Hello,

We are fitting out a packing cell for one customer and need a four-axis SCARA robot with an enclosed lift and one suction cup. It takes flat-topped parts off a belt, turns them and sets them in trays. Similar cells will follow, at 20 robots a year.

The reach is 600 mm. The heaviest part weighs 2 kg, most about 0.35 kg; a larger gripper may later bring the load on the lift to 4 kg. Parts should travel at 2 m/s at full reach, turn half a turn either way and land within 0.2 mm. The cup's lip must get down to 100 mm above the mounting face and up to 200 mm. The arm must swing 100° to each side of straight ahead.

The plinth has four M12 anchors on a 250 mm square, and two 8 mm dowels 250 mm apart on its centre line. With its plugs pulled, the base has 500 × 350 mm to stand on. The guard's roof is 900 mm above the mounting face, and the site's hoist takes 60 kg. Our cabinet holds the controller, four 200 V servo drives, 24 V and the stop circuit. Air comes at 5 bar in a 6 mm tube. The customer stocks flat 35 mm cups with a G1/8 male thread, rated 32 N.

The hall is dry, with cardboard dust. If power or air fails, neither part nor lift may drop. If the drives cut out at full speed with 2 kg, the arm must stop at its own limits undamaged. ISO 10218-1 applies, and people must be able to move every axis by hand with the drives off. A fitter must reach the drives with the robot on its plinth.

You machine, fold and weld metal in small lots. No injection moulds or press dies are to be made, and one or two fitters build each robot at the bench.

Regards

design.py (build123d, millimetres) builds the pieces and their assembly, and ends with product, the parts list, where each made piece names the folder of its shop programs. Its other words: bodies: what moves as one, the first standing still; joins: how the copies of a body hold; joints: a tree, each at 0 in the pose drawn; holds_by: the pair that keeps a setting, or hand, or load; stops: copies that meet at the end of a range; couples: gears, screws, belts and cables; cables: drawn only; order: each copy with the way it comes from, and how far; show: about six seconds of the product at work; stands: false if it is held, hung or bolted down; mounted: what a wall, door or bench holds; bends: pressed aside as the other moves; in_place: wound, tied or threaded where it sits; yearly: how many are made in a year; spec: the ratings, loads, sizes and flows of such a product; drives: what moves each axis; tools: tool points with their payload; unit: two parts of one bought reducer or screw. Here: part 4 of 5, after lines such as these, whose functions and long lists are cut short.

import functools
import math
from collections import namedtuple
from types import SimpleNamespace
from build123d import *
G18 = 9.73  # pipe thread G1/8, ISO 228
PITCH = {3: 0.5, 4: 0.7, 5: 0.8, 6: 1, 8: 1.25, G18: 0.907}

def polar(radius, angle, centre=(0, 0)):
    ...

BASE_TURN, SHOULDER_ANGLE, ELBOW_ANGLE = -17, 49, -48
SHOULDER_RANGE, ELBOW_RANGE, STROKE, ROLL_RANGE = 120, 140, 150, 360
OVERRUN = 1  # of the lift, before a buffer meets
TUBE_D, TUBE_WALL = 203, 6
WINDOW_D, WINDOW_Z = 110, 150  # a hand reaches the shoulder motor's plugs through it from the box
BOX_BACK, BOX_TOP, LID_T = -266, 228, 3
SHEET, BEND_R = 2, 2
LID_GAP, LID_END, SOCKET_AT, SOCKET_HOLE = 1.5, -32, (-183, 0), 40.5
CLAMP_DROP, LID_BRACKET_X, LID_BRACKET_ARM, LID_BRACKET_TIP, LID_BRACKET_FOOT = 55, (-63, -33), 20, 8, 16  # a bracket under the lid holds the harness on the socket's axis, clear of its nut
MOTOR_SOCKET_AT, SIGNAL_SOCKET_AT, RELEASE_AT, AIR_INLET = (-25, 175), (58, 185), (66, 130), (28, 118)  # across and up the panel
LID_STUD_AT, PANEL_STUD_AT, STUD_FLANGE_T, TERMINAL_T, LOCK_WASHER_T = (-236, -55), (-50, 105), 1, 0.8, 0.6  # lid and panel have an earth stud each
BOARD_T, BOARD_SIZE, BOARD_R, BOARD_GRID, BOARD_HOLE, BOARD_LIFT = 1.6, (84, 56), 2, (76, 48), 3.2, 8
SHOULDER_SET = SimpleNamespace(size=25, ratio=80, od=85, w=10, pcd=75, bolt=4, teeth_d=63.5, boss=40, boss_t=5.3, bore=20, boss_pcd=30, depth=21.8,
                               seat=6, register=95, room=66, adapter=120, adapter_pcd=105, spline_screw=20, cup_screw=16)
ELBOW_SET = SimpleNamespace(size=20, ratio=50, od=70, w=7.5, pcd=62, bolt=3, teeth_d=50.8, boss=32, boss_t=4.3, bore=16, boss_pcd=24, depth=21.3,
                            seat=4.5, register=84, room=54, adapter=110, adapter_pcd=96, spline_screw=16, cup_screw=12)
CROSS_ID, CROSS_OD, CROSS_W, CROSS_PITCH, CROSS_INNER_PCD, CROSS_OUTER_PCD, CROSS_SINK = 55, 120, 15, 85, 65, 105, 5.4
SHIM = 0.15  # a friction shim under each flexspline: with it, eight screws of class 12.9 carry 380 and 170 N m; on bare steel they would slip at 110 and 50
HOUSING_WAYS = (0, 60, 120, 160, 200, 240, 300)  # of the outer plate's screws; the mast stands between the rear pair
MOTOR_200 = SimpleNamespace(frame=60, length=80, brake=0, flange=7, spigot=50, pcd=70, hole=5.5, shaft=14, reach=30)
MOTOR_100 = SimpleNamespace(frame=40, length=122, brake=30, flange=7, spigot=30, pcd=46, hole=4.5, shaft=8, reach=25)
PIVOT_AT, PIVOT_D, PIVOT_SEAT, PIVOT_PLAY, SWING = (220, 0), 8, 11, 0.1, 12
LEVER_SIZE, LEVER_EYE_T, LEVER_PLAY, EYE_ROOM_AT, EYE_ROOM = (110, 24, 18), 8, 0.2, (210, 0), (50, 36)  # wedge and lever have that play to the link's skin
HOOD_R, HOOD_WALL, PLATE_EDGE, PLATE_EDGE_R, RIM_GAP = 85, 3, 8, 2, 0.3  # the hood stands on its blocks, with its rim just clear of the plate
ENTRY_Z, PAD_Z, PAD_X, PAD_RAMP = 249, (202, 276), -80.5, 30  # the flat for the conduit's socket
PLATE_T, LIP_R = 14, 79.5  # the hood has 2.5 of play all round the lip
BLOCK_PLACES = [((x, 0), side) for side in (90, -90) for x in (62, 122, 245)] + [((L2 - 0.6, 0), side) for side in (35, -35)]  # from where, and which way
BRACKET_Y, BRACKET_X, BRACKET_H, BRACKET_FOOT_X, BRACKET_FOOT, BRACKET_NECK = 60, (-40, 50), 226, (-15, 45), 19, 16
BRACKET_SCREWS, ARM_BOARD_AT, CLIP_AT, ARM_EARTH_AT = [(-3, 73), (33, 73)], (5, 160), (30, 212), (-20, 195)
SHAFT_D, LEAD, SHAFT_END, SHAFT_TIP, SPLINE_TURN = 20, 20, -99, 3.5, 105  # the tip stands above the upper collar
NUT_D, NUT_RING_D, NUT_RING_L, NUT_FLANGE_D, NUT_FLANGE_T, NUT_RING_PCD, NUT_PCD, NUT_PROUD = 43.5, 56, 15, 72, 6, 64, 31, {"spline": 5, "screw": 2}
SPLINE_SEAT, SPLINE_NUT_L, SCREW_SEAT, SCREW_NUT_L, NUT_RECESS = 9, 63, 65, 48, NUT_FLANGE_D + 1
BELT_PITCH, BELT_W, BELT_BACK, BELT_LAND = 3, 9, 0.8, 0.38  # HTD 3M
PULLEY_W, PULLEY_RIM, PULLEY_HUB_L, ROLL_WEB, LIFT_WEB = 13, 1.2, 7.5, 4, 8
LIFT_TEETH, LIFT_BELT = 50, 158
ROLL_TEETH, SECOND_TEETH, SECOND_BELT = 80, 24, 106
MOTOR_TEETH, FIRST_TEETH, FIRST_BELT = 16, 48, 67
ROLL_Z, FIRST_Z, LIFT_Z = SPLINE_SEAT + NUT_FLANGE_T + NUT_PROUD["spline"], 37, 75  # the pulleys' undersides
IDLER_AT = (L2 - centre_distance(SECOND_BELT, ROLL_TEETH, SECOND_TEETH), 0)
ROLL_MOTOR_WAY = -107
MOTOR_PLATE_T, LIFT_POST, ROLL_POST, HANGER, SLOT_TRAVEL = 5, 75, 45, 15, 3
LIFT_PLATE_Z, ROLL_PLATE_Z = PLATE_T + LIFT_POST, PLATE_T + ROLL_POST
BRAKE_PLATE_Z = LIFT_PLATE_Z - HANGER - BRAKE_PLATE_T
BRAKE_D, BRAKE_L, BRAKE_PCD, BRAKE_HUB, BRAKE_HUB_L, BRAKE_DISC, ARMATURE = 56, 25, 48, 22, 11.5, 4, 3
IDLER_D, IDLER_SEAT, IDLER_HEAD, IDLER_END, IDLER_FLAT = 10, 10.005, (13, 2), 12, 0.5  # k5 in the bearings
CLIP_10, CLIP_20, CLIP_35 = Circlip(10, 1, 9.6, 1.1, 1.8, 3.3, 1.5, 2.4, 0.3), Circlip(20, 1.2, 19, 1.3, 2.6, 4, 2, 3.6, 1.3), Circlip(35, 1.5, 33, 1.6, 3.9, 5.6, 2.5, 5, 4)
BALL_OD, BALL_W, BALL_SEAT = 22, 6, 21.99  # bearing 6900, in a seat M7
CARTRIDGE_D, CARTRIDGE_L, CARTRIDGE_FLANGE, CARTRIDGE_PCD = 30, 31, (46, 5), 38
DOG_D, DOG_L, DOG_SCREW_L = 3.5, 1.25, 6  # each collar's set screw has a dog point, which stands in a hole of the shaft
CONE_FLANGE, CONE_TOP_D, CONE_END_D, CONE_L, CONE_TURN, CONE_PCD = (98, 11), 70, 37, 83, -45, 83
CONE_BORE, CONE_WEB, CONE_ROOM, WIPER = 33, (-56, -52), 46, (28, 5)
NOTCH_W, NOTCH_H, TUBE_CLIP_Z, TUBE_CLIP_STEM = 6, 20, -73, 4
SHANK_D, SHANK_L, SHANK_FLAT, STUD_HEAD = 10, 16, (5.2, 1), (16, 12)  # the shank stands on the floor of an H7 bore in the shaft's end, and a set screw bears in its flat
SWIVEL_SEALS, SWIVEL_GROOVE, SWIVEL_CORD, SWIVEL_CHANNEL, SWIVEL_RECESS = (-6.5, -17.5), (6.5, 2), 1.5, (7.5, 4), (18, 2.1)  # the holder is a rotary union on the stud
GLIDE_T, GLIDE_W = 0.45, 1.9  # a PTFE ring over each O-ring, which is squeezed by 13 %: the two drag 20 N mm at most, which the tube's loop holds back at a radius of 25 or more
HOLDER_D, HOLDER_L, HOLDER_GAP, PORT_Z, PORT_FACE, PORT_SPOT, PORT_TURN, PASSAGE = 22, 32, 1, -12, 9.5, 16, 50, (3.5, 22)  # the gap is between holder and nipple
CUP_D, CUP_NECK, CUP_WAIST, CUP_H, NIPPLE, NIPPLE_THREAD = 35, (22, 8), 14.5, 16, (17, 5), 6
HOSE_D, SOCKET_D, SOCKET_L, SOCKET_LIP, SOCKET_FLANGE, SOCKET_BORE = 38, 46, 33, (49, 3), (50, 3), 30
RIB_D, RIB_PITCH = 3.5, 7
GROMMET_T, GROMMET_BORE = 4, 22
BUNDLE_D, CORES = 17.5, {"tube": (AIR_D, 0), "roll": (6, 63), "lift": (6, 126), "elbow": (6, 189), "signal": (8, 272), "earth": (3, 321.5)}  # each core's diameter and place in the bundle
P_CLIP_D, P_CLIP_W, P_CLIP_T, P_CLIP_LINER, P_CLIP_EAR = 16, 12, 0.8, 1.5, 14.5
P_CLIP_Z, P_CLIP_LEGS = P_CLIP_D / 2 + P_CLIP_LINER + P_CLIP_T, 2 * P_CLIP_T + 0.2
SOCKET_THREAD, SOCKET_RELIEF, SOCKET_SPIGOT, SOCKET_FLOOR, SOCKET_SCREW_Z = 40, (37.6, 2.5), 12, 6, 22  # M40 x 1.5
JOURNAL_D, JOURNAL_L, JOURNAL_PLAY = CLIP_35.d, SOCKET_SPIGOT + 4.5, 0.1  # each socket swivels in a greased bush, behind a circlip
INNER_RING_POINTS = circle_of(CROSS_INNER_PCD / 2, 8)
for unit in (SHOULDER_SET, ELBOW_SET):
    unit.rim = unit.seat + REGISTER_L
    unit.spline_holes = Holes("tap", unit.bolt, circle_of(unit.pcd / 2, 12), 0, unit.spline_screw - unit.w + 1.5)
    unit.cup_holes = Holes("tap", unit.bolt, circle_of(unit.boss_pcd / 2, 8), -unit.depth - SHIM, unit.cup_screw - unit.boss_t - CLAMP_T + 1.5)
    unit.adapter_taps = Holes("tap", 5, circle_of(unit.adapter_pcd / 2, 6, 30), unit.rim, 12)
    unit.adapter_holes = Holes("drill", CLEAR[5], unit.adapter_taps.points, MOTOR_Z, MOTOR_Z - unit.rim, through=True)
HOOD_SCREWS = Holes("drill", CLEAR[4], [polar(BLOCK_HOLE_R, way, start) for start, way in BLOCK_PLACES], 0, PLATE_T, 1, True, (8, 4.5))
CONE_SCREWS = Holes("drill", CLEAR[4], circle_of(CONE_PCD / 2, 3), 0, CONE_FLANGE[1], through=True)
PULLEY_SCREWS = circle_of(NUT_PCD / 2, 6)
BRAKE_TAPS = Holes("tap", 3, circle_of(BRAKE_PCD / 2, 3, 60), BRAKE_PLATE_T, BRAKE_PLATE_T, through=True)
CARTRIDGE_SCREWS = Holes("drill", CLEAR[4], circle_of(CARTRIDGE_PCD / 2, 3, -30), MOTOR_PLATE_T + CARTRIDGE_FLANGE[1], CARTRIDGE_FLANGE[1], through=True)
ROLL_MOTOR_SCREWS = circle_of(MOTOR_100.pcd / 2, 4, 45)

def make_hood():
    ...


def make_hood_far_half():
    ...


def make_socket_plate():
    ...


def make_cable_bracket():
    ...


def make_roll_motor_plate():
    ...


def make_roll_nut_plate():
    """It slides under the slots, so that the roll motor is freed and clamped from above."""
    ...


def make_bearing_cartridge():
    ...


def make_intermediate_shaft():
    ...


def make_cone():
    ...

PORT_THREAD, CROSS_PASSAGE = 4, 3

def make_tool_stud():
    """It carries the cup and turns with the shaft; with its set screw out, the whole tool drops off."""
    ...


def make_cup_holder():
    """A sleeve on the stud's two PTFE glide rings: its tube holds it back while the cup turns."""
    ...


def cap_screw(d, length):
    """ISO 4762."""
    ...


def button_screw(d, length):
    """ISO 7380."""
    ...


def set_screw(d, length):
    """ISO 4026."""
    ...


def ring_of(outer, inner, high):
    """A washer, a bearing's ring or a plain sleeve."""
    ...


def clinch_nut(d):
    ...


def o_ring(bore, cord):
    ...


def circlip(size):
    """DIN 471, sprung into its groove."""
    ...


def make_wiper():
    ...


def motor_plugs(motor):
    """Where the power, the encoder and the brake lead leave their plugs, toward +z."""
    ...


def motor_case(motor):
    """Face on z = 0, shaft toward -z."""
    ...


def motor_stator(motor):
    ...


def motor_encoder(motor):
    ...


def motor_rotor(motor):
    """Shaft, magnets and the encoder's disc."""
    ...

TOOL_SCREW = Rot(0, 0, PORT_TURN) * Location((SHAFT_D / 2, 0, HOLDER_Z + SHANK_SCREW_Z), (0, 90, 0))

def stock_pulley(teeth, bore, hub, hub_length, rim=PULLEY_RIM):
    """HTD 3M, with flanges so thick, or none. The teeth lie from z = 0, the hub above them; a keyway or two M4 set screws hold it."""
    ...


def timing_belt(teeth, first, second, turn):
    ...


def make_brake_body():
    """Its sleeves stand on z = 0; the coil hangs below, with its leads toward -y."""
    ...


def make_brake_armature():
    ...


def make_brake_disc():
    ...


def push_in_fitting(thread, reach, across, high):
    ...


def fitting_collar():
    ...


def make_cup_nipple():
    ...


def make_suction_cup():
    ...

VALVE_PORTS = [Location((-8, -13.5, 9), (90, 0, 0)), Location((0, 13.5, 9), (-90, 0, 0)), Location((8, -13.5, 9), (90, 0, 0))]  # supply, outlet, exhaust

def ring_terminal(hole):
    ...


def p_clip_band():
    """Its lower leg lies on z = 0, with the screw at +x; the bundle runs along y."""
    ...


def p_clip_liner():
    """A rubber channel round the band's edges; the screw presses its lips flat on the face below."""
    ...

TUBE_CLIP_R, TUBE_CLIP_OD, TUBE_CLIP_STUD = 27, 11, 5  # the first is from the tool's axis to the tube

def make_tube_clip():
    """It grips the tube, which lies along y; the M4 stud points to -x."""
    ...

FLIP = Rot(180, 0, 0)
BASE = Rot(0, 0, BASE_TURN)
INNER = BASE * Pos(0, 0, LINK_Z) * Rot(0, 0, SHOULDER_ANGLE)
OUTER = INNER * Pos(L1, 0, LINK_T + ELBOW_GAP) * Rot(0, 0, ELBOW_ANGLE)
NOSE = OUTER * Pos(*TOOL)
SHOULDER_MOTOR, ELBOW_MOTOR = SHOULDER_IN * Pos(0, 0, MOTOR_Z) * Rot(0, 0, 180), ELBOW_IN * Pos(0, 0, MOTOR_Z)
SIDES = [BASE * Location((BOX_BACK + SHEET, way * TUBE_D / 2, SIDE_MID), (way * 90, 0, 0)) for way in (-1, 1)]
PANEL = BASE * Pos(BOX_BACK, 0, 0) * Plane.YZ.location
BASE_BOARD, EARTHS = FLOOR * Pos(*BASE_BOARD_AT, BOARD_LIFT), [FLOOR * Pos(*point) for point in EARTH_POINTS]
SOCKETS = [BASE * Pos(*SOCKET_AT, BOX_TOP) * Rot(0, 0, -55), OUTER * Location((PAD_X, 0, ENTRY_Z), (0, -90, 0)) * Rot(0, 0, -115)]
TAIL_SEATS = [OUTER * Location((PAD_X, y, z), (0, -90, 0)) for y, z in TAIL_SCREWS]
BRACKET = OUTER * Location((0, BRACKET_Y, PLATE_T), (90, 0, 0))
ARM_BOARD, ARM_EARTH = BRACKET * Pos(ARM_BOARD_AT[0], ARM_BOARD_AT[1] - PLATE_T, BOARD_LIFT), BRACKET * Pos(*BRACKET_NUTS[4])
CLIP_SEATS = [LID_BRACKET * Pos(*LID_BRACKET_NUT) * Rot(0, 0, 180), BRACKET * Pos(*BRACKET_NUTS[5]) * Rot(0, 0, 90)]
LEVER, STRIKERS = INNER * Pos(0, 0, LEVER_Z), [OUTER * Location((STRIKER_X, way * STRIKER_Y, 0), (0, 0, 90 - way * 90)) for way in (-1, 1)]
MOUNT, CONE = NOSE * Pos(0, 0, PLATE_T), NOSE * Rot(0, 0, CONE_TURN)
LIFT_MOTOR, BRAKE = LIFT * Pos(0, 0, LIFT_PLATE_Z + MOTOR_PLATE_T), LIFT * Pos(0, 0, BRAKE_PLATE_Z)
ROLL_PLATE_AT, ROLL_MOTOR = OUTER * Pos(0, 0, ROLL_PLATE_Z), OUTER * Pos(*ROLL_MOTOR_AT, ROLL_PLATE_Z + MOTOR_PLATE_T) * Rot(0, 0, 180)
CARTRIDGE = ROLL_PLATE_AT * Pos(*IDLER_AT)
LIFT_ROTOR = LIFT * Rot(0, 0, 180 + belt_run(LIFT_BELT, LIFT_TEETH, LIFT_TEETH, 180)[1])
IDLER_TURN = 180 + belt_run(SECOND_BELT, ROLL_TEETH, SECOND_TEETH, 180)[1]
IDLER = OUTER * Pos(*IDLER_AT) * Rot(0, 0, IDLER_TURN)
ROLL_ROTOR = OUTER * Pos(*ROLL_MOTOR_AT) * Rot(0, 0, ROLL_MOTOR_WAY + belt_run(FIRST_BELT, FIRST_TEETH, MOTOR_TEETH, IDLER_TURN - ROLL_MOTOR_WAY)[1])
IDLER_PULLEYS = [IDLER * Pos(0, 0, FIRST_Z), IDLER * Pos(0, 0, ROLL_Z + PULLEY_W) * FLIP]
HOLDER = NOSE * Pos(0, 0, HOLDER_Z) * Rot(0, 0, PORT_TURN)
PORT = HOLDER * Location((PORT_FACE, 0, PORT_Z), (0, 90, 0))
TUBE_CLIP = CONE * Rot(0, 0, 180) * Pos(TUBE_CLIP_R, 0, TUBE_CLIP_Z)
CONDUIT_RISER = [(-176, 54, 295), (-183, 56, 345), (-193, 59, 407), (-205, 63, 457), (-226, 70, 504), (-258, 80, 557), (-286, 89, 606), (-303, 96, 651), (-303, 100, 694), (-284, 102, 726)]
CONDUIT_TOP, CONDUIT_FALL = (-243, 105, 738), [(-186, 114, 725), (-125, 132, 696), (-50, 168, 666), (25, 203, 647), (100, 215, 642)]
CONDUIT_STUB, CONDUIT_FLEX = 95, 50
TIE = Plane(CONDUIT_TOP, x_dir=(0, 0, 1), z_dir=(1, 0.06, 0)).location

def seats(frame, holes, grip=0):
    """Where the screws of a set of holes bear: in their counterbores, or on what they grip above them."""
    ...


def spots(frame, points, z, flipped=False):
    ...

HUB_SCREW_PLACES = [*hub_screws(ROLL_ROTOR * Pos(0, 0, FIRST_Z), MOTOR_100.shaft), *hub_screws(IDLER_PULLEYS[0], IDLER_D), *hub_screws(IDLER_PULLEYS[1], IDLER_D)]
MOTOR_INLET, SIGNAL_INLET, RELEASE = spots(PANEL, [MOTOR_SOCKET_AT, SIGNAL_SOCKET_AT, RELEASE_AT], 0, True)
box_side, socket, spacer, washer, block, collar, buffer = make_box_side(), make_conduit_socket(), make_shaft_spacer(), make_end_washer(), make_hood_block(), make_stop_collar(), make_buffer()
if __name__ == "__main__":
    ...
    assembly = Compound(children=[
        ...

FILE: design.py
        BRAKE * make_brake_body(),  # Brake body-1
        BRAKE * make_brake_armature(),  # Brake armature-1
        LIFT_ROTOR * Pos(0, 0, BRAKE_PLATE_Z) * make_brake_disc(),  # Brake disc-1
        *[place * cap_screw(3, 30) for place in spots(BRAKE, BRAKE_TAPS.points, -BRAKE_L, True)],  # Brake screw
        ROLL_PLATE_AT * make_roll_motor_plate(),  # Roll motor plate-1
        ROLL_MOTOR * motor_case(MOTOR_100),  # Motor 100 W case-1
        ROLL_MOTOR * motor_stator(MOTOR_100),  # Motor 100 W stator-1
        ROLL_MOTOR * motor_encoder(MOTOR_100),  # Motor 100 W encoder-1
        ROLL_ROTOR * Pos(0, 0, ROLL_PLATE_Z + MOTOR_PLATE_T) * motor_rotor(MOTOR_100),  # Motor 100 W rotor-1
        ROLL_MOTOR * Pos(0, 0, -2 * MOTOR_PLATE_T) * make_roll_nut_plate(),  # Roll nut plate-1
        *[place * cap_screw(4, 16) for place in spots(ROLL_MOTOR, ROLL_MOTOR_SCREWS, MOTOR_100.flange)],  # Roll motor screw
        CARTRIDGE * make_bearing_cartridge(),  # Bearing cartridge-1
        *[place * cap_screw(4, 10) for place in seats(CARTRIDGE, CARTRIDGE_SCREWS)],  # Cartridge screw
        *[CARTRIDGE * Pos(0, 0, z) * ring_of(BALL_OD, 13.86, BALL_W) for z in (1, CARTRIDGE_L - BALL_W)],  # Ball bearing outer ring
        *[CARTRIDGE * Pos(0, 0, z) * ring_of(13.8, IDLER_D, BALL_W) for z in (1, CARTRIDGE_L - BALL_W)],  # Ball bearing inner ring
        IDLER * make_intermediate_shaft(),  # Intermediate shaft-1
        IDLER * Pos(0, 0, ROLL_PLATE_Z) * circlip(CLIP_10),  # Circlip-1
        ROLL_ROTOR * Pos(0, 0, FIRST_Z) * stock_pulley(MOTOR_TEETH, MOTOR_100.shaft, 16, PULLEY_HUB_L),  # Roll motor pulley-1
        IDLER_PULLEYS[0] * stock_pulley(FIRST_TEETH, IDLER_D, 20, PULLEY_HUB_L, rim=0),  # First stage pulley-1
        IDLER_PULLEYS[1] * stock_pulley(SECOND_TEETH, IDLER_D, 20, PULLEY_HUB_L),  # Second stage pulley-1
        *[place * set_screw(4, 4) for place in HUB_SCREW_PLACES],  # Pulley set screw
        OUTER * Pos(*IDLER_AT, FIRST_Z + PULLEY_W / 2) * Rot(0, 0, ROLL_MOTOR_WAY) * timing_belt(FIRST_BELT, FIRST_TEETH, MOTOR_TEETH, IDLER_TURN - ROLL_MOTOR_WAY),  # First stage belt-1
        NOSE * Pos(0, 0, ROLL_Z + PULLEY_W / 2) * Rot(0, 0, 180) * timing_belt(SECOND_BELT, ROLL_TEETH, SECOND_TEETH, 180),  # Second stage belt-1
        BRACKET * make_cable_bracket(),  # Cable bracket-1
        *[place * cap_screw(5, 12) for place in spots(OUTER, BRACKET_SCREWS, PLATE_T + SHEET)],  # Bracket screw
        *[place * Pos(0, 0, -SHEET) * FLIP * clinch_nut(5) for place in CLIP_SEATS],  # Clip nut
        *[place * Pos(-P_CLIP_EAR, 0, 0) * p_clip_band() for place in CLIP_SEATS],  # Harness clip
        *[place * Pos(-P_CLIP_EAR, 0, 0) * p_clip_liner() for place in CLIP_SEATS],  # Harness clip liner
        *[place * Pos(0, 0, P_CLIP_LEGS) * ring_of(10, 5.3, 1) for place in CLIP_SEATS],  # Clip washer
        *[place * Pos(0, 0, P_CLIP_LEGS + 1) * cap_screw(5, 10) for place in CLIP_SEATS],  # Clip screw
        ARM_EARTH * ring_terminal(4.3),  # Arm earth terminal-1
        ARM_EARTH * Pos(0, 0, TERMINAL_T) * button_screw(4, 8),  # Arm earth screw-1
        OUTER * make_hood(),  # Hood-1
        OUTER * make_hood_far_half(),  # Hood far half-1
        OUTER * Pos(PAD_X + HOOD_WALL, 0, 0) * Plane.YZ.location * make_socket_plate(),  # Socket plate-1
        *[place * ring_of(9, 4.3, 0.8) for place in TAIL_SEATS],  # Tail washer
        *[place * Pos(0, 0, 0.8) * button_screw(4, 16) for place in TAIL_SEATS],  # Tail screw
        *[OUTER * Pos(*point, PLATE_T) * Rot(0, 0, way) * block for point, (_, way) in zip(HOOD_SCREWS.points, BLOCK_PLACES)],  # Hood block
        *[place * cap_screw(4, 20) for place in seats(OUTER, HOOD_SCREWS)],  # Hood screw
        CONE * make_cone(),  # Cone-1
        CONE * Pos(0, 0, CONE_WEB[1]) * make_wiper(),  # Wiper-1
        *[place * button_screw(4, 20) for place in spots(CONE, CONE_SCREWS.points, -CONE_FLANGE[1], True)],  # Cone screw
        TUBE_CLIP * make_tube_clip(),  # Tube clip-1
        HOLDER * make_tool_stud(),  # Tool stud-1
        NOSE * TOOL_SCREW * set_screw(5, 6),  # Tool screw-1
        *[HOLDER * Pos(0, 0, z) * o_ring(SWIVEL_GROOVE[0], SWIVEL_CORD) for z in SWIVEL_SEALS],  # Swivel O-ring
        *[HOLDER * Pos(0, 0, z - GLIDE_W / 2) * ring_of(SHANK_D, SHANK_D - 2 * GLIDE_T, GLIDE_W) for z in SWIVEL_SEALS],  # Glide ring
        HOLDER * Pos(0, 0, 0.1 - SWIVEL_RECESS[1]) * circlip(CLIP_10),  # Circlip-2
        HOLDER * make_cup_holder(),  # Cup holder-1
        PORT * push_in_fitting(5, PORT_THREAD, 12, 15),  # Holder fitting-1
        PORT * fitting_collar(),  # Holder fitting collar-1
        HOLDER * Pos(0, 0, -HOLDER_L) * make_cup_nipple(),  # Cup nipple-1
        HOLDER * Pos(0, 0, -HOLDER_L) * make_suction_cup(),  # Suction cup-1
    ])


# ---------------------------------------------------------------- the product
def at(frame, *point):
    return [round(v, 3) for v in (frame * Pos(*point)).position]


def way(frame, *direction):
    return [round(v, 5) for v in ((frame * Pos(*direction)).position - frame.position).normalized()]


def copies(name, first, last=None):
    """Name-1 to Name-first, or Name-first to Name-last."""
    return [f"{name}-{k}" for k in (range(first, last + 1) if last else range(1, first + 1))]


def made(name, material, finish, **more):
    return {name: {"folder": name.lower().replace(" ", "_"), "material": material, "finish": finish, **more}}


def bought(what, material, finish, grams, *threads, **more):
    return {"bought": what, "material": material, "finish": finish, "grams": grams, **({"threads": list(threads)} if threads else {}), **more}


def thread(d, start, end, male=False, pitch=None, point=(0, 0)):
    return {"male": male, "d": d, "pitch": pitch or PITCH[d], "from": [*point, start], "to": [*point, end]}


def side_thread(d, place, depth):
    return {"male": False, "d": d, "pitch": PITCH[d], "from": at(place, 0, 0, 0), "to": at(place, 0, 0, -depth)}


def standard(what, finish="blackened steel"):
    return {"bought": what, "finish": finish}


def servo(watts, torque, grams, option, *threads, brake_grams=0):
    what, name = f"AC servo motor {watts} W, 200 V, {torque} N m, 3000 rpm, with absolute encoder and {option}", f"Motor {watts} W"
    return {f"{name} case": bought(what, "aluminium", "dark grey paint", 0.25 * grams + brake_grams), f"{name} stator": bought(what, "electrical steel and copper", "copper", 0.45 * grams),
            f"{name} encoder": bought(what, "PBT", "black plastic", 0.05 * grams), f"{name} rotor": bought(what, "steel", "bright steel", 0.25 * grams, *threads)}


def reducer(joint, unit, torque, grams):
    what = f"strain wave reducer, cup component set {unit.size}, {unit.ratio} to 1, {torque} N m, Oldham coupling with bore 14"
    return {f"{joint} circular spline": bought(what, "cast iron", "grey steel", 0.5 * grams), f"{joint} flexspline": bought(what, "alloy steel", "bright steel", 0.2 * grams),
            f"{joint} wave generator": bought(what, "bearing steel", "bright steel", 0.3 * grams),
            f"{joint} friction shim": bought(f"diamond-coated friction shim for a strain wave set {unit.size}, {SHIM} thick", "spring steel", "grey steel", round(0.0006 * unit.boss ** 2, 1))}


def bought_pulley(teeth, bore, hub, grams, flanges="two flanges"):
    screws = [side_thread(4, Rot(0, 0, turn) * Location((hub / 2, 0, PULLEY_W + PULLEY_HUB_L / 2), (0, 90, 0)), (hub - bore) / 2) for turn in (0, 90) if hub]
    return bought(f"timing pulley HTD 3M, {teeth} teeth, 9 mm belt, {flanges}, bore {bore}" + ("" if hub else ", keyway"), "aluminium 6061", "aluminium", grams, *screws)


def bought_belt(teeth):
    return bought(f"timing belt round-tooth 3 mm, 9 wide, endless, {teeth * BELT_PITCH} long, {teeth} teeth", "rubber", "black rubber", round(0.06 * teeth, 1), flexible=True)


def bought_circlip(size):
    return bought(f"shaft circlip DIN 471 {size.d} x {size.t}, groove {size.groove} x {size.slot}", "spring steel", "blackened steel", size.grams, flexible=True)


def bought_standoff(d, length, across, stud, material, grams):
    return bought(f"hexagon standoff M{d} x {length} with a stud of {stud}, {across} across flats, {material}", material, material.replace("steel", "zinc steel"), grams,
                  thread(d, 0, -stud, True), thread(d, length, length - 2 * d))


def put(names, direction=(0, 0, 1), travel=40):
    return {"put": [names] if isinstance(names, str) else names, "from": list(direction), "travel": travel}


def each(names, places, travel=20):
    """Screws that come in along their own axes, one step each."""
    return [put(name, way(place, 0, 0, 1), travel) for name, place in zip(names, places)]


def motor_parts(watts, copy=1):
    return [f"Motor {watts} W {part}-{copy}" for part in ("case", "stator", "encoder", "rotor")]


def side_steps(k):
    """The clinch nuts are pressed into a side of the box before it is welded on."""
    inward = Vector(way(SIDES[k - 1], 0, 0, 1)) * 30
    nuts = [(copies("Clinch nut", 3 * k - 2, 3 * k), BELOW), (copies("Clinch nut", 5 + 2 * k, 6 + 2 * k), FRONT)]
    return [{"group": f"side {k}", "steps": [{"put": [f"Box side-{k}"]}, *[{"put": names, "path": [list(Vector(free) * 8), list(inward)]} for names, free in nuts]]}, put(f"@side {k}", REAR, 60)]


def earth_steps(k, side):
    return [put(f"{name}-{k}", side, 15) for name in ("Earth stud", "Cover earth terminal", "Earth washer", "Earth nut")]


def socket_steps(k):
    """The bush is nutted into lid or hood; the socket goes through it, and gets its circlip."""
    outside, inside = way(SOCKETS[k - 1], 0, 0, 1), way(SOCKETS[k - 1], 0, 0, -1)
    return [put(f"Socket bush-{k}", outside), put(f"Conduit lock nut-{k}", inside, 20), put(f"Conduit socket-{k}", outside), put(f"Socket circlip-{k}", inside, 15)]


def clip_steps(k):
    """The clip is closed round the harness, and its screw draws it tight."""
    face = way(CLIP_SEATS[k - 1], 0, 0, 1)
    return [put([f"Harness clip-{k}", f"Harness clip liner-{k}"], face, 20), put(f"Clip washer-{k}", way(CLIP_SEATS[k - 1], 1, 0, 0), 12), put(f"Clip screw-{k}", face, 25)]


def with_dowel(group, piece, pin):
    """The dowel is pressed in while the piece lies bare on the anvil, so that no bearing takes the force."""
    return {"group": group, "steps": [{"put": [piece]}, put(pin)]}


def drive_steps(joint, k, housing, hub, motor, frame, motor_frame):
    """Shoulder and elbow are built alike on the bench: bearing side first, then the gears, then the motor with its wave generator."""
    rear, mouth, eight = way(frame, 0, 0, 1), way(frame, 0, 0, -1), (8 * k - 7, 8 * k)
    return [
        {"group": f"{joint} motor", "steps": [
            {"put": [f"{joint} adapter-1"]}, put(f"Motor O-ring-{k}", rear), put(motor, rear, 60), put(copies("Motor screw", 4 * k - 3, 4 * k), rear, 110), put(f"Key-{k}", way(motor_frame, 1, 0, 0), 8),
            put(f"Shaft spacer-{k}", mouth), put(f"{joint} wave generator-1", mouth), put(f"End washer-{k}", mouth), put(f"End screw-{k}", mouth)]},
        {"group": f"{joint} drive", "steps": [
            {"put": [housing]}, put(f"Lip seal-{k}", mouth), put([f"Crossed roller bearing {ring} ring-{k}" for ring in ("outer", "inner")], mouth), put(copies("Bearing screw", *eight), mouth),
            put(hub, mouth, 50), *([put(copies("Hub screw", 8), mouth)] if k == 1 else []), put(f"{joint} friction shim-1", rear), put(f"{joint} flexspline-1", rear), put(f"{joint} clamp ring-1", rear),
            put(copies(f"{joint} flexspline screw", 8), rear, 50), put(f"{joint} circular spline-1", rear), put(copies(f"{joint} spline screw", 12), rear), put(f"{joint} O-ring-1", rear),
            put(f"@{joint} motor", rear), put(copies("Adapter screw", 6 * k - 5, 6 * k), rear, 130)]}]


def lead(d, finish, *runs):
    """A cable through runs of (body, frame, point or [point, direction], ...)."""
    points = [[body, at(frame, *p[0]), way(frame, *p[1])] if isinstance(p, list) else [body, at(frame, *p)] for body, frame, *rest in runs for p in rest]
    return {"d": d, "finish": finish, "through": points}


CONDUIT = Edge.make_spline([at(SOCKETS[0], 0, 0, SOCKET_L), *CONDUIT_RISER, CONDUIT_TOP, *CONDUIT_FALL, at(SOCKETS[1], 0, 0, SOCKET_L)], tangents=[(0, 0, 1), way(SOCKETS[1], 0, 0, -1)])
CONDUIT_L = CONDUIT.length
CONDUIT_BEND, CUFF_Z = CONDUIT_L - CONDUIT_STUB, SOCKET_FLOOR + GROMMET_T


@functools.cache
def conduit_frame(distance):
    """So far along the conduit: z along it, y across the base."""
    along = CONDUIT.tangent_at(distance / CONDUIT_L)
    return Plane(CONDUIT.position_at(distance / CONDUIT_L), x_dir=Vector(way(BASE, 0, 1, 0)).cross(along), z_dir=along).location


def in_bundle(core, twist=0):
    d, angle = CORES[core]
    return polar((BUNDLE_D - d) / 2, angle + twist)


def in_conduit(across=0, out=0):
    """The runs of the conduit between its sockets, or of a core that lies so far off its middle."""
    before, after = CONDUIT_BEND - CONDUIT_FLEX / 2, CONDUIT_BEND + CONDUIT_FLEX / 2
    stations = [("box swivel", before * k / 28) for k in range(29)] + [("hood swivel", distance) for distance in (after, (after + CONDUIT_L) / 2, CONDUIT_L)]
    return [(body, conduit_frame(distance), [(-out, across, 0), (0, 0, 1)]) for body, distance in stations]


def conduit_wire(body, start, end):
    """The wire that is wound into the conduit's wall, and stands out as its rib."""
    steps = range(round(6 * start / RIB_PITCH), int(6 * end / RIB_PITCH))
    return lead(RIB_D, HOSE, *[(body, conduit_frame(k * RIB_PITCH / 6), [(*polar(HOSE_D / 2, 60 * k), 0), (*polar(math.pi * HOSE_D, 60 * k + 90), RIB_PITCH)]) for k in steps])


# Under the roof the harness lies in a loop, so that the hood lifts clear of the drives with all its leads plugged in
CLIP_Y, LOOP_R, LOOP_TWIST, LOOP_STEPS = BRACKET_Y - P_CLIP_Z, 38, 192, 24
LOOP_TOP = CLIP_AT[1] + 2 * LOOP_R
LOOP = Edge.make_spline([(PAD_X + JOURNAL_L + 2, 0, ENTRY_Z), (-10, -20, 260), *[(*polar(44, a, (50, CLIP_Y - 44)), LOOP_TOP - (90 - a) / 12) for a in range(-90, 91, 45)],
                         *[(x, CLIP_Y, z) for x, z in (polar(LOOP_R, a, (12, LOOP_TOP - LOOP_R)) for a in range(90, 271, 45))], (CLIP_AT[0] - 8, CLIP_Y, CLIP_AT[1])], tangents=[(1, 0, 0), (1, 0, 0)])


def in_loop(core):
    """One core's run round the loop, on which the bundle makes half a twist."""
    left, points = Vector(0, 1, 0), []
    for share in (k / LOOP_STEPS for k in range(1, LOOP_STEPS)):
        along = LOOP.tangent_at(share)
        left = (left - along * left.dot(along)).normalized()
        across, out = in_bundle(core, LOOP_TWIST * share)
        points.append([tuple(LOOP.position_at(share) + left * across + along.cross(left) * out), tuple(along)])
    return "outer link", OUTER, *points


def clip_to_clip(core):
    """The runs of one core through the clip in the box, up the conduit, round the loop and through the clip on the outer link."""
    across, out = in_bundle(core)
    heights = (BOX_TOP - LID_T - CLAMP_DROP - 8, BOX_TOP - LID_T - CLAMP_DROP + 8, BOX_TOP + CUFF_Z)
    return [("base", BASE, *[[(SOCKET_AT[0] - out, across, z), (0, 0, 1)] for z in heights]), *in_conduit(across, out)[1:],
            ("outer link", OUTER, [(PAD_X + JOURNAL_L + 2, across, ENTRY_Z + out), (1, 0, 0)]), in_loop(core),
            ("outer link", OUTER, *[[(CLIP_AT[0] + x, CLIP_Y + across, CLIP_AT[1] + out), (1, 0, 0)] for x in (-8, 8)])]


def through_window(y):
    """A lead lies on the trim at the window's foot."""
    return "base", BASE, *[[(x, y, WINDOW_Z - WINDOW_D / 2 + 7), (1, 0, 0)] for x in (-TUBE_D / 2 - 6, -TUBE_D / 2 + 2 * TUBE_WALL)]


def at_terminal(body, frame, out=1):
    return body, frame, [(17, 0, 2.5), (out, 0, 0)]


def from_panel(point, depth, aside=0):
    return "base", PANEL, [(point[0] + aside, point[1], depth), (0, 0, 1)]


def motor_lead(k):
    """Where it leaves the motor socket: the earth first, then shoulder, elbow, lift and roll."""
    return from_panel(MOTOR_SOCKET_AT, 14, 14 * k - 31)


def hanging(y, ahead, drift):
    """A motor lead's bight under the clip in the box. The leads have slack for the panel to come back by 100, or the lid off by 80, with all of them on."""
    return "base", BASE, [(-230, y, 152), (0, 0, -1)], [(-230, y, 117), (0, 0, -1)], [(-230 + ahead / 2, y + drift / 2, 95), (1, drift / 50, 0)], [(-230 + ahead, y + drift, 120), (0, drift / 200, 1)]


def into_plug(body, frame, motor, which):
    return body, frame, [motor_plugs(motor)[which], (0, 0, -1)]


# Where the leads plug into the boards
BASE_PLUGS = {"encoders": (-20, 17), "supply": (-20, -17), "harness": (16, 17), "shoulder": (22, 2), "valve": (4, -18), "switch": (-26, 2), "battery": (22, -18), "release": (-6, 6)}
ARM_PLUGS = {"harness": (16, 17), "elbow": (-22, 17), "lift": (-22, 0), "roll": (16, 0), "brake": (22, -18), "roll brake": (-3, -19)}
PLUG_TOP = BOARD_T + 7


def base_plug(name, out=1):
    return "base", BASE_BOARD, [(*BASE_PLUGS[name], PLUG_TOP), (0, 0, out)]


def arm_plug(name, out=1):
    return "outer link", ARM_BOARD, [(*ARM_PLUGS[name], PLUG_TOP), (0, 0, out)]


YELLOW, BLACK = "#f2be0a paint", "#1b1b1d paint"
ALU, MILD, ALLOY = "aluminium 6061-T6", "mild steel S235", "alloy steel 42CrMo4"
POWER, SIGNAL, EARTH_WIRE, HOSE = "#d8681a plastic", "#3c8a4a plastic", "#b4c424 plastic", "#141414 plastic"
UPWARD, BELOW, REAR, FRONT = (0, 0, 1), (0, 0, -1), way(BASE, -1, 0, 0), way(BASE, 1, 0, 0)
BRACKET_FACE, BRACKET_BACK = way(BRACKET, 0, 0, 1), way(BRACKET, 0, 0, -1)
CROSS = "bolted crossed roller bearing 55 x 120 x 15, sealed, static 29.5 kN"
BALL_SCREW = "ball screw spline 20 x 20, shaft and rotary screw nut, with support bearing"
BALL_SPLINE = "rotary ball spline nut 20, with support bearing"
LIFT_BRAKE = "spring-applied brake 1 N m, 24 V, 9 W, bore 14, 56 x 25"
AIR_VALVE = "pneumatic solenoid valve 3/2, G1/8, 24 V DC, 3 W, open at rest"
RELEASE_SWITCH = "panel push button 16 mm, momentary, flush, 3 A"
CUP = "vacuum suction cup 35 mm, flat, silicone, G1/8 male, 32 N"

VALVE_FITTING, HOLDER_FITTING = (f"straight push-in air fitting {size} for 6 mm tube, 10 bar" for size in ("G1/8", "M5"))
AIR_TEE = "push-in run tee G1/8 for 6 mm tube, swivelling, 10 bar"
P_CLIP = "P-clip 16 mm, band 12 wide, rubber-lined steel, M5"
SHAFT_END_THREAD = thread(5, -MOTOR_200.reach, 12.5 - MOTOR_200.reach)
nut_threads = lambda kind: [thread(4, NUT_FLANGE_T + NUT_PROUD[kind], NUT_FLANGE_T + NUT_PROUD[kind] - 9, point=p) for p in PULLEY_SCREWS]

product = {
    "name": "SCARA arm with suction cup",
    "yearly": 20,
    "pieces": {
        **made("Foot plate", MILD, BLACK), **made("Pedestal tube", MILD, BLACK), **made("Pedestal flange", MILD, BLACK), **made("Box side", "steel DC01", BLACK),
        **made("Saddle", MILD, BLACK), **made("Saddle top", MILD, BLACK), **made("Shoulder stop", ALLOY, BLACK), **made("Shoulder pad", "TPU", "black plastic"),
        **made("Box lid", "steel DC01", BLACK), **made("Lid bracket", "steel DC01", BLACK), **made("Connector panel", "steel DC01", BLACK),
        **made("Conduit socket", ALU, BLACK), **made("Socket bush", "brass C360", BLACK, threads=[thread(SOCKET_THREAD, -SOCKET_RELIEF[1], -SOCKET_SPIGOT, True, 1.5)]), **made("Harness grommet", "rubber NBR", "black rubber"),
        **made("Base board", "FR4", "green plastic"), **made("Arm board", "FR4", "green plastic"),
        **made("Top ring", ALU, BLACK), **made("Elbow housing", ALU, BLACK), **made("Shoulder hub", ALLOY, "blackened steel"), **made("Elbow hub", ALLOY, "blackened steel"),
        **made("Shoulder adapter", ALU, "aluminium"), **made("Elbow adapter", ALU, "aluminium"), **made("Shoulder clamp ring", "stainless steel 304", "stainless steel"), **made("Elbow clamp ring", "stainless steel 304", "stainless steel"),
        **made("Shaft spacer", "stainless steel 303", "stainless steel"), **made("End washer", "stainless steel 303", "stainless steel"),
        **made("Inner link", ALU, YELLOW), **made("Link cover", "aluminium 5052-H32", YELLOW), **made("Elbow cap", ALU, YELLOW), **made("Elbow stop", ALU, BLACK),
        **made("Stop lever", ALU, "aluminium"), **made("Elbow buffer", "TPU", "black plastic"), **made("Outer plate", ALU, YELLOW),
        **made("Hood", "ABS", YELLOW), **made("Hood far half", "ABS", YELLOW), **made("Hood block", ALU, "aluminium"), **made("Socket plate", "steel DC01", "zinc steel"), **made("Conduit mast", ALU, "aluminium"),
        **made("Striker", "stainless steel 303", "stainless steel"), **made("Cable bracket", "steel DC01", "zinc steel"),
        **made("Screw nut mount", ALU, "aluminium"), **made("Roll pulley", ALU, "aluminium"), **made("Lift pulley", ALU, "aluminium"),
        **made("Lift motor plate", MILD, "zinc steel"), **made("Brake plate", MILD, "zinc steel"), **made("Roll motor plate", MILD, "zinc steel"), **made("Roll nut plate", MILD, "zinc steel"),
        **made("Bearing cartridge", ALU, "aluminium"), **made("Intermediate shaft", "stainless steel 303", "stainless steel"), **made("Stop collar", "stainless steel 303", "stainless steel"), **made("Buffer", "TPU", "black plastic"),
        **made("Cone", ALU, YELLOW), **made("Tool stud", ALLOY, "nickel"), **made("Cup holder", "stainless steel 303", "stainless steel"),
        **servo(400, 1.27, 1200, "shaft seal", SHAFT_END_THREAD), **servo(200, 0.64, 820, "shaft seal", SHAFT_END_THREAD),
        **servo(100, 0.32, 480, "holding brake 0.32 N m, 24 V, 7 W", brake_grams=200),
        **reducer("Shoulder", SHOULDER_SET, 63, 420), **reducer("Elbow", ELBOW_SET, 25, 270),
        "Crossed roller bearing outer ring": bought(CROSS, "bearing steel", "ground steel", 631),
        "Crossed roller bearing inner ring": bought(CROSS, "bearing steel", "ground steel", 369, *[thread(5, CROSS_W, 0, point=p) for p in INNER_RING_POINTS]),
        "Lip seal": bought("rotary shaft seal 50 x 72 x 8, type A, nbr", "rubber", "black rubber", 37),
        "Shoulder O-ring": standard("ORING 85x2", "black rubber"), "Elbow O-ring": standard("ORING 70x2", "black rubber"), "Motor O-ring": standard("ORING 50x1.5", "black rubber"),
        "Swivel O-ring": standard("ORING 6.5x1.5", "black rubber"),
        "Glide ring": bought("PTFE glide ring for a bore of 10, 0.45 x 1.9, over an O-ring 6.5 x 1.5", "PTFE", "grey plastic", 0.06, flexible=True),
        "Window trim": bought("edge protection strip for 6 mm, epdm, 350 long", "rubber", "black rubber", 14),
        "Thrust washer": bought("hardened thrust washer AS 2035, 20 x 35 x 1", "bearing steel", "bright steel", 5),
        "Key": bought("round-ended key 5 x 5 x 20 to DIN 6885", "steel C45", "bright steel", 3.7),
        "Screw spline shaft": bought(BALL_SCREW, "hardened steel", "bright steel", 470, side_thread(5, TOOL_SCREW, SHANK_FLAT[1] + (SHAFT_D - SHANK_D) / 2)),
        "Screw nut": bought(BALL_SCREW, "bearing steel", "ground steel", 420, *nut_threads("screw")), "Screw nut support": bought(BALL_SCREW, "bearing steel", "grey steel", 200),
        "Spline nut": bought(BALL_SPLINE, "bearing steel", "ground steel", 520, *nut_threads("spline")), "Spline nut support": bought(BALL_SPLINE, "bearing steel", "grey steel", 200),
        "Wiper": bought("rod wiper 20 x 28 x 5, polyurethane, to press in", "rubber", "blue rubber", 1.5),
        "Lift motor pulley": bought_pulley(LIFT_TEETH, 14, 0, 60), "Roll motor pulley": bought_pulley(MOTOR_TEETH, 8, 16, 7),
        "First stage pulley": bought_pulley(FIRST_TEETH, IDLER_D, 20, 55, "no flanges"), "Second stage pulley": bought_pulley(SECOND_TEETH, IDLER_D, 20, 15),
        "Lift belt": bought_belt(LIFT_BELT), "First stage belt": bought_belt(FIRST_BELT), "Second stage belt": bought_belt(SECOND_BELT),
        "Brake body": bought(LIFT_BRAKE, MILD, "zinc steel", 230), "Brake armature": bought(LIFT_BRAKE, MILD, "grey steel", 45), "Brake disc": bought(LIFT_BRAKE, "steel hub, aluminium disc with linings", "blackened steel", 30),
        "Ball bearing outer ring": standard("BEARING 6900", "bright steel"), "Ball bearing inner ring": standard("BEARING 6900", "bright steel"),
        "Circlip": bought_circlip(CLIP_10), "Collar circlip": bought_circlip(CLIP_20), "Socket circlip": bought_circlip(CLIP_35),
        "Lift post": bought_standoff(6, LIFT_POST, 13, 10, "aluminium", 30), "Roll post": bought_standoff(6, ROLL_POST, 13, 10, "aluminium", 18),  # they lead the motors' heat down into the outer plate
        "Brake standoff": bought_standoff(4, HANGER, 7, MOTOR_PLATE_T, "steel", 5), "Board standoff": bought_standoff(3, BOARD_LIFT, 5.5, 6, "brass", 1.8),
        "Motor socket": bought("rectangular panel connector, size 16 A, 16 pins and a leading earth contact, 250 V, 16 A, in a bulkhead housing with lever", "aluminium", "light grey paint", 125),
        "Signal socket": bought("round panel socket M23, 19 pins, screened, 100 V, 8 A, one-hole fixing M20x1.5", "brass", "nickel", 55, thread(20, 0, -12, True, 1.5)),
        "Brake release switch": bought(RELEASE_SWITCH, "stainless steel 304", "stainless steel", 13.7, thread(16, 0, -15, True, 1)), "Brake release button": bought(RELEASE_SWITCH, "stainless steel 304", "stainless steel", 2.3),
        "Brake release nut": bought("panel nut M16x1, 18 across flats, 3 high", "brass", "nickel", 2.4, thread(16, 0, 3, pitch=1)),
        "Socket nut": bought("panel nut M20x1.5, 24 across flats, 3 high", "brass", "nickel", 4.7, thread(20, 0, 3, pitch=1.5)),
        "Air inlet": bought("push-in bulkhead union, 6 mm tube, M14x1, 10 bar", "brass", "nickel", 25, thread(14, 0, -16, True, 1)),
        "Air inlet nut": bought("panel nut M14x1, 17 across flats, 4 high", "brass", "nickel", 3, thread(14, 0, 4, pitch=1)),
        "Valve body": bought(AIR_VALVE, "aluminium", "aluminium", 43, *[side_thread(G18, port, 8) for port in VALVE_PORTS]), "Valve coil": bought(AIR_VALVE, "pa6 over copper", "black plastic", 63),
        "Air tee": bought(AIR_TEE, "brass", "nickel", 22, thread(G18, 0, -6, True)), "Air tee collar": bought(AIR_TEE, "pom", "black plastic", 0.3),
        "Valve fitting": bought(VALVE_FITTING, "brass", "nickel", 13, thread(G18, 0, -6, True)), "Valve fitting collar": bought(VALVE_FITTING, "pom", "black plastic", 0.3),
        "Holder fitting": bought(HOLDER_FITTING, "brass", "nickel", 11, thread(5, 0, -PORT_THREAD, True)), "Holder fitting collar": bought(HOLDER_FITTING, "pom", "black plastic", 0.3),
        "Silencer": bought("sintered bronze silencer G1/8", "bronze", "brass", 8, thread(G18, 0, -6, True)),
        "Vacuum ejector": bought("vacuum ejector, 1 mm nozzle, -85 kPa, with filter, silencer, non-return valve, vacuum switch 24 V, and blow-off valve 24 V 1 W with throttle and its own air port, push-in ports 6 mm",
                                 "PBT", "light grey plastic", 95),
        "Encoder battery": bought("encoder backup battery 3.6 V, lithium primary, in a case with lead and plug", "ABS", "blue plastic", 28),
        "Base earth terminal": bought("ring terminal M5, 2.5 mm2, insulated", "copper", "blue plastic", 1),
        **{f"{name} earth terminal": bought("ring terminal M4, 2.5 mm2, insulated", "copper", "blue plastic", 1) for name in ("Cover", "Arm")},
        "Earth stud": bought("weld stud M4 x 10, ISO 13918 PT, steel 4.8, copper plated", MILD, "copper plated steel", 0.88, thread(4, 2, 10, True)),
        "Earth washer": standard("ISO7089 M4", "zinc steel"), "Earth nut": standard("ISO10511 M4", "zinc steel"), "Standoff nut": standard("ISO10511 M3", "zinc steel"),
        "Earth lock washer": bought("serrated lock washer DIN 6798 A M5, 5.3 x 10 x 0.6", "spring steel", "zinc steel", 0.3), "Motor socket nut": standard("ISO10511 M3", "zinc steel"), "Tail washer": standard("ISO7089 M4"),
        "Conduit lock nut": bought("hex lock nut M40x1.5, 46 across flats, 5 high", "brass", "nickel", 26.5, thread(SOCKET_THREAD, 0, 5, pitch=1.5)),
        "Harness clip": bought(P_CLIP, "zinc steel", "zinc steel", 6.8), "Harness clip liner": bought(P_CLIP, "rubber", "black rubber", 1.7, flexible=True),
        "Clip nut": standard("CLINCH M5", "zinc steel"), "Clip washer": standard("ISO7089 M5", "zinc steel"),
        "Conduit washer": bought("large washer ISO 7093 M4, 4.3 x 12 x 1", MILD, "blackened steel", 0.8),
        "Tube clip": bought("nylon clip that grips a 6 mm tube, with a stud M4 x 5", "PA6", "black plastic", 0.6, {**side_thread(TUBE_CLIP_STEM, Location((-TUBE_CLIP_OD / 2, 0, 0), (0, 90, 0)), TUBE_CLIP_STUD), "male": True}),
        "Screw plug": bought("push-in rubber cap for an 11 mm counterbore", "rubber", "#f2c61e rubber", 0.3),
        "Cup nipple": bought(CUP, "brass", "nickel", 14, thread(G18, 0, NIPPLE_THREAD, True)), "Suction cup": bought(CUP, "silicone", "#d01824 rubber", 4, flexible=True),
        "Clinch nut": standard("CLINCH M4", "zinc steel"), "Post washer": standard("ISO7089 M6", "zinc steel"), "Shoulder dowel": standard("ISO2338 6x16", "bright steel"), "Arm dowel": standard("ISO2338 5x16", "bright steel"),
        "Stop dowel": standard("ISO2338 8x16", "bright steel"), "Lever pivot": standard("ISO2338 8x20", "bright steel"), "Tool screw": standard("ISO4026 M5x6"),
        "Roll pulley screw": standard("ISO10642 M4x12"), "Striker screw": standard("ISO10642 M4x12", "zinc steel"),
        "Stop screw": standard("ISO4017 M8x16", "zinc steel"), "Earth screw": standard("ISO4762 M5x10", "zinc steel"), "Conduit screw": standard("ISO7380 M4x6", "zinc steel"), "Lid screw": standard("ISO10642 M4x8"),
        "Collar screw": bought("set screw with dog point ISO 4028 M5 x 6, 45H", ALLOY, "blackened steel", 0.6, thread(5, 0, DOG_L - DOG_SCREW_L, True)), "Pulley set screw": standard("ISO4026 M4x4"),
        **{f"{name} screw": standard(f"ISO7380 {size}") for name, size in {"Panel": "M4x8", "Board": "M3x6", "Cover": "M4x10", "Arm earth": "M4x8", "Cone": "M4x20", "Tail": "M4x16"}.items()},
        **{f"{name} screw": standard(f"ISO4762 {size}") for name, size in {
            "Valve": "M3x25", "Floor": "M4x10", "Ring": "M8x20", "Bearing": "M5x20", "Hub": "M5x20", "Shoulder flexspline": "M4x16", "Shoulder spline": "M4x20", "Elbow flexspline": "M3x12",
            "Elbow spline": "M3x16", "Adapter": "M5x30", "Motor": "M5x16", "End": "M5x12", "Link": "M6x25", "Wedge": "M6x25", "Cap": "M4x20", "Plate": "M5x25", "Support": "M4x12", "Mount": "M5x40",
            "Pulley": "M4x10", "Post": "M6x16", "Lift motor": "M5x12", "Brake plate": "M4x12", "Brake": "M3x30", "Roll motor": "M4x16", "Cartridge": "M4x10", "Bracket": "M5x12", "Hood": "M4x20",
            "Mast": "M5x20", "Clip": "M5x10", "Motor socket": "M3x12"}.items()},
    },
    "bodies": {
        "base": ["Foot plate-1"],
        "release button": ["Brake release button-1"],
        **{f"{end} swivel": [f"{name}-{k}" for name in ("Conduit socket", "Socket circlip", "Conduit washer", "Conduit screw", "Harness grommet")] for k, end in ((1, "box"), (2, "hood"))},
        "shoulder rotor": ["Motor 400 W rotor-1", "Shoulder wave generator-1", "Shaft spacer-1", "Key-1", "End washer-1", "End screw-1"],
        "inner link": ["Inner link-1", "Shoulder hub-1", "Elbow hub-1", "Shoulder flexspline-1", "Elbow flexspline-1", "Shoulder clamp ring-1", "Elbow clamp ring-1", "Shoulder friction shim-1", "Elbow friction shim-1",
                       "Shoulder dowel-2", "Lever pivot-1", "Link cover-1", "Elbow cap-1", *copies("Elbow buffer", 2),
                       *copies("Crossed roller bearing inner ring", 2), *copies("Hub screw", 16), *copies("Shoulder flexspline screw", 8), *copies("Elbow flexspline screw", 8), *copies("Link screw", 8),
                       *copies("Screw plug", 8), *copies("Cover screw", 6), *copies("Cap screw", 3)],
        "stop lever": ["Stop lever-1", "Elbow stop-1", *copies("Wedge screw", 2)],
        "outer link": ["Outer plate-1", "Elbow housing-1", "Lip seal-2", "Crossed roller bearing outer ring-2", "Elbow circular spline-1", "Elbow O-ring-1", "Motor O-ring-2", "Elbow adapter-1", "Spline nut support-1",
                       "Screw nut support-1", "Screw nut mount-1", "Lift motor plate-1", "Brake plate-1", "Brake body-1", "Brake armature-1", "Roll motor plate-1", "Bearing cartridge-1", "Lift belt-1", "First stage belt-1",
                       "Second stage belt-1", "Cable bracket-1", "Arm earth terminal-1", "Arm earth screw-1", "Arm board-1", "Hood-1", "Hood far half-1", "Socket bush-2", "Conduit lock nut-2", "Cone-1", "Wiper-1", "Tube clip-1",
                       "Harness clip-2", "Harness clip liner-2", "Clip nut-2", "Clip washer-2", "Clip screw-2", "Clinch nut-11", *copies("Striker", 2), *copies("Striker screw", 4),
                       "Socket plate-1", "Conduit mast-1", "Roll nut plate-1", *copies("Mast screw", 2), *copies("Tail screw", 2), *copies("Tail washer", 2),
                       *motor_parts(200, 1)[:3], *motor_parts(200, 2)[:3], *motor_parts(100)[:3], *copies("Bearing screw", 9, 16), *copies("Elbow spline screw", 12), *copies("Adapter screw", 7, 12), *copies("Motor screw", 5, 8),
                       *copies("Plate screw", len(HOUSING_WAYS)), *copies("Arm dowel", 3), *copies("Support screw", 12), *copies("Mount screw", 4), *copies("Lift post", 4), *copies("Roll post", 4), *copies("Post washer", 8),
                       *copies("Post screw", 8), *copies("Lift motor screw", 4), *copies("Brake standoff", 3), *copies("Brake plate screw", 3), *copies("Brake screw", 3), *copies("Roll motor screw", 4),
                       *copies("Cartridge screw", 3), *copies("Ball bearing outer ring", 2), *copies("Bracket screw", 2), *copies("Board standoff", 5, 8),
                       *copies("Standoff nut", 4), *copies("Board screw", 5, 8), *copies("Hood block", 8), *copies("Hood screw", 8), *copies("Cone screw", 3)],
        "elbow rotor": ["Motor 200 W rotor-1", "Elbow wave generator-1", "Shaft spacer-2", "Key-2", "End washer-2", "End screw-2"],
        "spline nut": ["Spline nut-1", "Roll pulley-1", *copies("Roll pulley screw", 6)],
        "shaft": ["Screw spline shaft-1", "Tool stud-1", "Tool screw-1", "Circlip-2", "Cup nipple-1", "Suction cup-1", "Thrust washer-1", *copies("Swivel O-ring", 2), *copies("Glide ring", 2),
                  *copies("Stop collar", 2), *copies("Buffer", 2), *copies("Collar screw", 2), *copies("Collar circlip", 2)],
        "tool swivel": ["Cup holder-1", "Holder fitting-1", "Holder fitting collar-1"],
        "screw nut": ["Screw nut-1", "Lift pulley-1", *copies("Pulley screw", 6)],
        "lift rotor": ["Motor 200 W rotor-2", "Lift motor pulley-1", "Brake disc-1", "Key-3", "End washer-3", "End screw-3"],
        "intermediate shaft": ["Intermediate shaft-1", "Circlip-1", "First stage pulley-1", "Second stage pulley-1", *copies("Ball bearing inner ring", 2), *copies("Pulley set screw", 3, 6)],
        "roll rotor": ["Motor 100 W rotor-1", "Roll motor pulley-1", *copies("Pulley set screw", 2)],
    },
    # Every screw of the drives, pulleys, collars and tool goes in with medium threadlocker
    "joins": [
        # MAG fillet and plug welds; the earth studs are welded by capacitor discharge, and all earth lands are masked from the paint
        ["Earth stud-1", "Box lid-1", "weld"], ["Earth stud-2", "Connector panel-1", "weld"], ["Lid bracket-1", "Box lid-1", "weld"],
        ["Pedestal tube-1", "Foot plate-1", "weld"], ["Pedestal flange-1", "Pedestal tube-1", "weld"], ["Saddle-1", "Pedestal tube-1", "weld"], ["Saddle top-1", "Saddle-1", "weld"],
        *[[side, other, "weld"] for side in copies("Box side", 2) for other in ("Foot plate-1", "Pedestal tube-1")],
        *[[nut, sheet, "press"] for nut, sheet in zip(copies("Clinch nut", 11), [f"Box side-{k}" for k in (1, 1, 1, 2, 2, 2, 1, 1, 2, 2)] + ["Cable bracket-1"])],
        ["Clip nut-1", "Lid bracket-1", "press"], ["Clip nut-2", "Cable bracket-1", "press"], ["Lever pivot-1", "Inner link-1", "press"],
        ["Lip seal-1", "Top ring-1", "press"], ["Lip seal-2", "Elbow housing-1", "press"], ["Wiper-1", "Cone-1", "press"], ["Window trim-1", "Pedestal tube-1", "glue"],
        ["Shoulder dowel-1", "Pedestal flange-1", "press"], ["Shoulder dowel-2", "Shoulder hub-1", "press"], ["Arm dowel-1", "Elbow housing-1", "press"], *[[pin, "Saddle top-1", "press"] for pin in copies("Stop dowel", 2)],
        *[[pin, "Outer plate-1", "press"] for pin in copies("Arm dowel", 2, 3)], *[[plug, "Inner link-1", "press"] for plug in copies("Screw plug", 8)],
        *[[f"Ball bearing outer ring-{k}", "Bearing cartridge-1", "press"] for k in (1, 2)], *[[f"Ball bearing inner ring-{k}", "Intermediate shaft-1", "press"] for k in (1, 2)],
        ["Circlip-1", "Intermediate shaft-1", "snap"], ["Circlip-2", "Tool stud-1", "snap"], *[[f"Harness grommet-{k}", f"Conduit socket-{k}", "press"] for k in (1, 2)],
        *[[f"Collar circlip-{k}", "Screw spline shaft-1", "snap"] for k in (1, 2)], *[[f"Socket circlip-{k}", f"Conduit socket-{k}", "snap"] for k in (1, 2)],
        *[[f"Buffer-{k}", f"Stop collar-{k}", "glue"] for k in (1, 2)], ["Thrust washer-1", "Buffer-1", "glue"], ["Shoulder pad-1", "Shoulder stop-1", "glue"], *[[buffer, "Inner link-1", "glue"] for buffer in copies("Elbow buffer", 2)],
        # The halves are welded on their forming tools. The blocks are screwed to the outer plate while their gap-filling methacrylate sets, and so meet its holes
        ["Hood far half-1", "Hood-1", "weld"], *[[block, "Hood far half-1" if side > 0 else "Hood-1", "glue"] for block, (_, side) in zip(copies("Hood block", 8), BLOCK_PLACES)],
    ],
    # With shoulder and elbow both near the same end, the tool stands over the rear box, or over the plugs and cables behind it. The controller's keep-out zone bars the tool's axis from
    # a lane that runs straight back from the pedestal without end, 60 wider than the box on each side, room for the nose and a part 80 across. Toward the side that the shoulder
    # has turned to, the elbow stops at 126 degrees with the shoulder at 90, at 115 with it at 100, at 101 with it at 110, and at 85 with it at its end
    "joints": [
        {"name": "shoulder", "type": "hinge", "on": "base", "moves": "inner link", "at": at(INNER, 0, 0, 0), "axis": UPWARD, "range": [-SHOULDER_RANGE - SHOULDER_ANGLE, SHOULDER_RANGE - SHOULDER_ANGLE]},
        {"name": "elbow", "type": "hinge", "on": "inner link", "moves": "outer link", "at": at(OUTER, 0, 0, 0), "axis": UPWARD, "range": [-ELBOW_RANGE - ELBOW_ANGLE, ELBOW_RANGE - ELBOW_ANGLE]},
        {"name": "roll", "type": "hinge", "on": "outer link", "moves": "spline nut", "at": at(NOSE, 0, 0, SPLINE_SEAT), "axis": UPWARD, "range": [-ROLL_RANGE, ROLL_RANGE]},
        {"name": "lift", "type": "slide", "on": "spline nut", "moves": "shaft", "at": at(NOSE, 0, 0, 0), "axis": UPWARD, "range": [-STROKE - OVERRUN, OVERRUN]},
        *[{"name": body, "type": "hinge", "on": on, "moves": body, "at": at(frame, 0, 0, z), "axis": UPWARD} for body, on, frame, z in (
            ("shoulder rotor", "base", SHOULDER_MOTOR, 0), ("elbow rotor", "outer link", ELBOW_MOTOR, 0), ("screw nut", "outer link", NOSE, SCREW_SEAT),
            ("lift rotor", "outer link", LIFT_MOTOR, 0), ("intermediate shaft", "outer link", CARTRIDGE, 0), ("roll rotor", "outer link", ROLL_MOTOR, 0))],
        # The conduit turns its sockets only as far as the arm swings it; the cup's holder stands still with its tube, while the shaft turns in it
        *[{"name": body, "type": "hinge", "on": on, "moves": body, "at": at(frame, 0, 0, z), "axis": way(frame, 0, 0, 1)} for body, on, frame, z in (
            ("box swivel", "base", SOCKETS[0], 0), ("hood swivel", "outer link", SOCKETS[1], 0), ("tool swivel", "shaft", HOLDER, PORT_Z))],
        {"name": "stop lever", "type": "hinge", "on": "inner link", "moves": "stop lever", "at": at(LEVER, *PIVOT_AT, LEVER_EYE_T / 2), "axis": UPWARD, "range": [-SWING, SWING], "holds_by": ["Elbow buffer-1", "Stop lever-1"]},
        {"name": "brake release", "type": "slide", "on": "base", "moves": "release button", "at": at(RELEASE, 0, 0, 2), "axis": FRONT, "range": [0, 2.5]},
    ],
    "stops": [{"joint": "lift", "at": OVERRUN, "between": ["Buffer-2", "Cone-1"]}, {"joint": "lift", "at": -STROKE - OVERRUN, "between": ["Thrust washer-1", "Lift pulley-1"]},
              *[{"joint": "stop lever", "at": end, "between": ["Elbow stop-1", "Inner link-1"]} for end in (-SWING, SWING)]],
    "bends": [[buffer, "Stop lever-1"] for buffer in copies("Elbow buffer", 2)],
    "couples": [
        {"follows": "shoulder rotor", "drive": "shoulder", "ratio": -SHOULDER_SET.ratio, "between": ["Shoulder wave generator-1", "Shoulder flexspline-1"], "unit": True},
        {"follows": "elbow rotor", "drive": "elbow", "ratio": ELBOW_SET.ratio, "between": ["Elbow wave generator-1", "Elbow flexspline-1"], "unit": True},
        {"follows": "screw nut", "drive": "lift", "ratio": -360 / LEAD, "between": ["Screw nut-1", "Screw spline shaft-1"], "unit": True},
        {"follows": "lift rotor", "drive": "screw nut", "between": ["Lift motor pulley-1", "Lift pulley-1"], "belt": "Lift belt-1"},
        {"follows": "intermediate shaft", "drive": "roll", "between": ["Second stage pulley-1", "Roll pulley-1"], "belt": "Second stage belt-1"},
        {"follows": "roll rotor", "drive": "intermediate shaft", "between": ["Roll motor pulley-1", "First stage pulley-1"], "belt": "First stage belt-1"},
    ],
    # Stretched out and with its payload, each axis comes to full speed in about 0.3 s on its rated torque
    # The hood is closed: the controller holds the r.m.s. torque of the three motors under it to half their rating, some 35 W of heat with the brakes, and 16 K
    # Without power, 4 kg on the shaft turn each of its two nuts with 0.15 N m: the lift's brake holds 1 N m, the roll's 3.2
    "drives": [
        {"joint": "shoulder", "by": ["Motor 400 W case-1", "Motor 400 W rotor-1"], "rated": 63, "peak": 137, "speed": 225},  # 1.27 N m x 80 x 0.75, held to the reducer's ratings
        {"joint": "elbow", "by": ["Motor 200 W case-1", "Motor 200 W rotor-1"], "rated": 24, "peak": 56, "speed": 360},  # 0.64 N m x 50 x 0.75
        {"joint": "lift", "by": ["Motor 200 W case-2", "Motor 200 W rotor-2"], "rated": 170, "peak": 500, "speed": 1000, "brake": True, "with": "roll"},  # 0.64 N m on a lead of 20, x 0.85
        {"joint": "roll", "by": ["Motor 100 W case-1", "Motor 100 W rotor-1"], "rated": 2.9, "peak": 5.5, "speed": 1200, "brake": True},  # 0.32 N m x 10 x 0.9; the peak is held to 145 N in the second belt
    ],
    # The cup pulls 71 N at -85 kPa and is rated 32 N. At a friction of 0.5 the controller holds its sideways acceleration to 0.5 x (32 N / mass - g), and the lift's to twice that:
    # 3 m/s2 with 2 kg, 11 with 1 kg, and the arm's full 34 with 0.4 kg
    "tools": [{"on": "Suction cup-1", "at": at(HOLDER, 0, 0, -HOLDER_L - NIPPLE[1] - CUP_H), "payload_kg": 2}],
    # Rails, all from the controller's cabinet, which has their fuses, and whose two-channel stop circuit cuts the four servo drives and the brakes' output:
    #   motor power, 200 V three-phase, four 16 A pins of the one motor socket and a 4 x 0.75 mm2 lead each: shoulder 2.4 A (7.2 peak), elbow and lift 1.5 A (4.5), roll 1.1 A (3.3); each lead's earth core ends on its motor
    #   5 V, 0.6 A, and four screened RS-485 pairs: the encoders, by the signal socket, the base board, the harness and the arm board; the 3.6 V battery keeps their counts, behind a diode and 100 ohms
    #   24 V, by the signal socket and the base board's fuse: vacuum switch, the controller's three output contacts, and the release button on the panel, which opens both brakes while it is held, stop pressed or not
    #   brake output, 24 V switched on the live side, 0.38 and 0.3 A: it is the only 24 V in the harness, so a break or a short lets both brakes close; a Zener diode on the arm board makes them quick
    #   release output, 24 V switched on the live side, 0.13 A: it shuts the air valve, and so stops the ejector
    #   blow-off output, 24 V switched on the live side, 0.04 A: a pulse of 0.1 s after the release opens the ejector's blow-off valve, which fills the tube's 32 ml at 30 l/min in 0.06 s
    #   earth: from the motor socket's leading contact to the foot, and from there to lid, panel and the outer link's bracket, each lead on a screw of its own
    #   air, 5 bar: from the inlet to a tee ahead of the valve, and from there both to the blow-off valve and through the valve to the ejector, which sucks on if the power fails
    #   vacuum: if the air fails, the ejector's non-return valve keeps it. The tube runs through the conduit to the cone's clip, and in a free loop to the holder
    "cables": [
        lead(HOSE_D, HOSE, ("box swivel", SOCKETS[0], [(0, 0, CUFF_Z), (0, 0, 1)]), *in_conduit(), ("hood swivel", SOCKETS[1], [(0, 0, CUFF_Z), (0, 0, -1)])),
        conduit_wire("box swivel", 0, CONDUIT_BEND), conduit_wire("hood swivel", CONDUIT_BEND, CONDUIT_L),  # wire-reinforced PVC conduit
        lead(2, "black plastic", ("box swivel", TIE, *[[(*polar(HOSE_D / 2 + 2, a), 0), (*polar(1, a + 90), 0)] for a in range(0, 360, 45)], (HOSE_D / 2 + 3, -2, -2), (HOSE_D / 2 + 22, 4, -18))),  # a cable tie, its tail left on
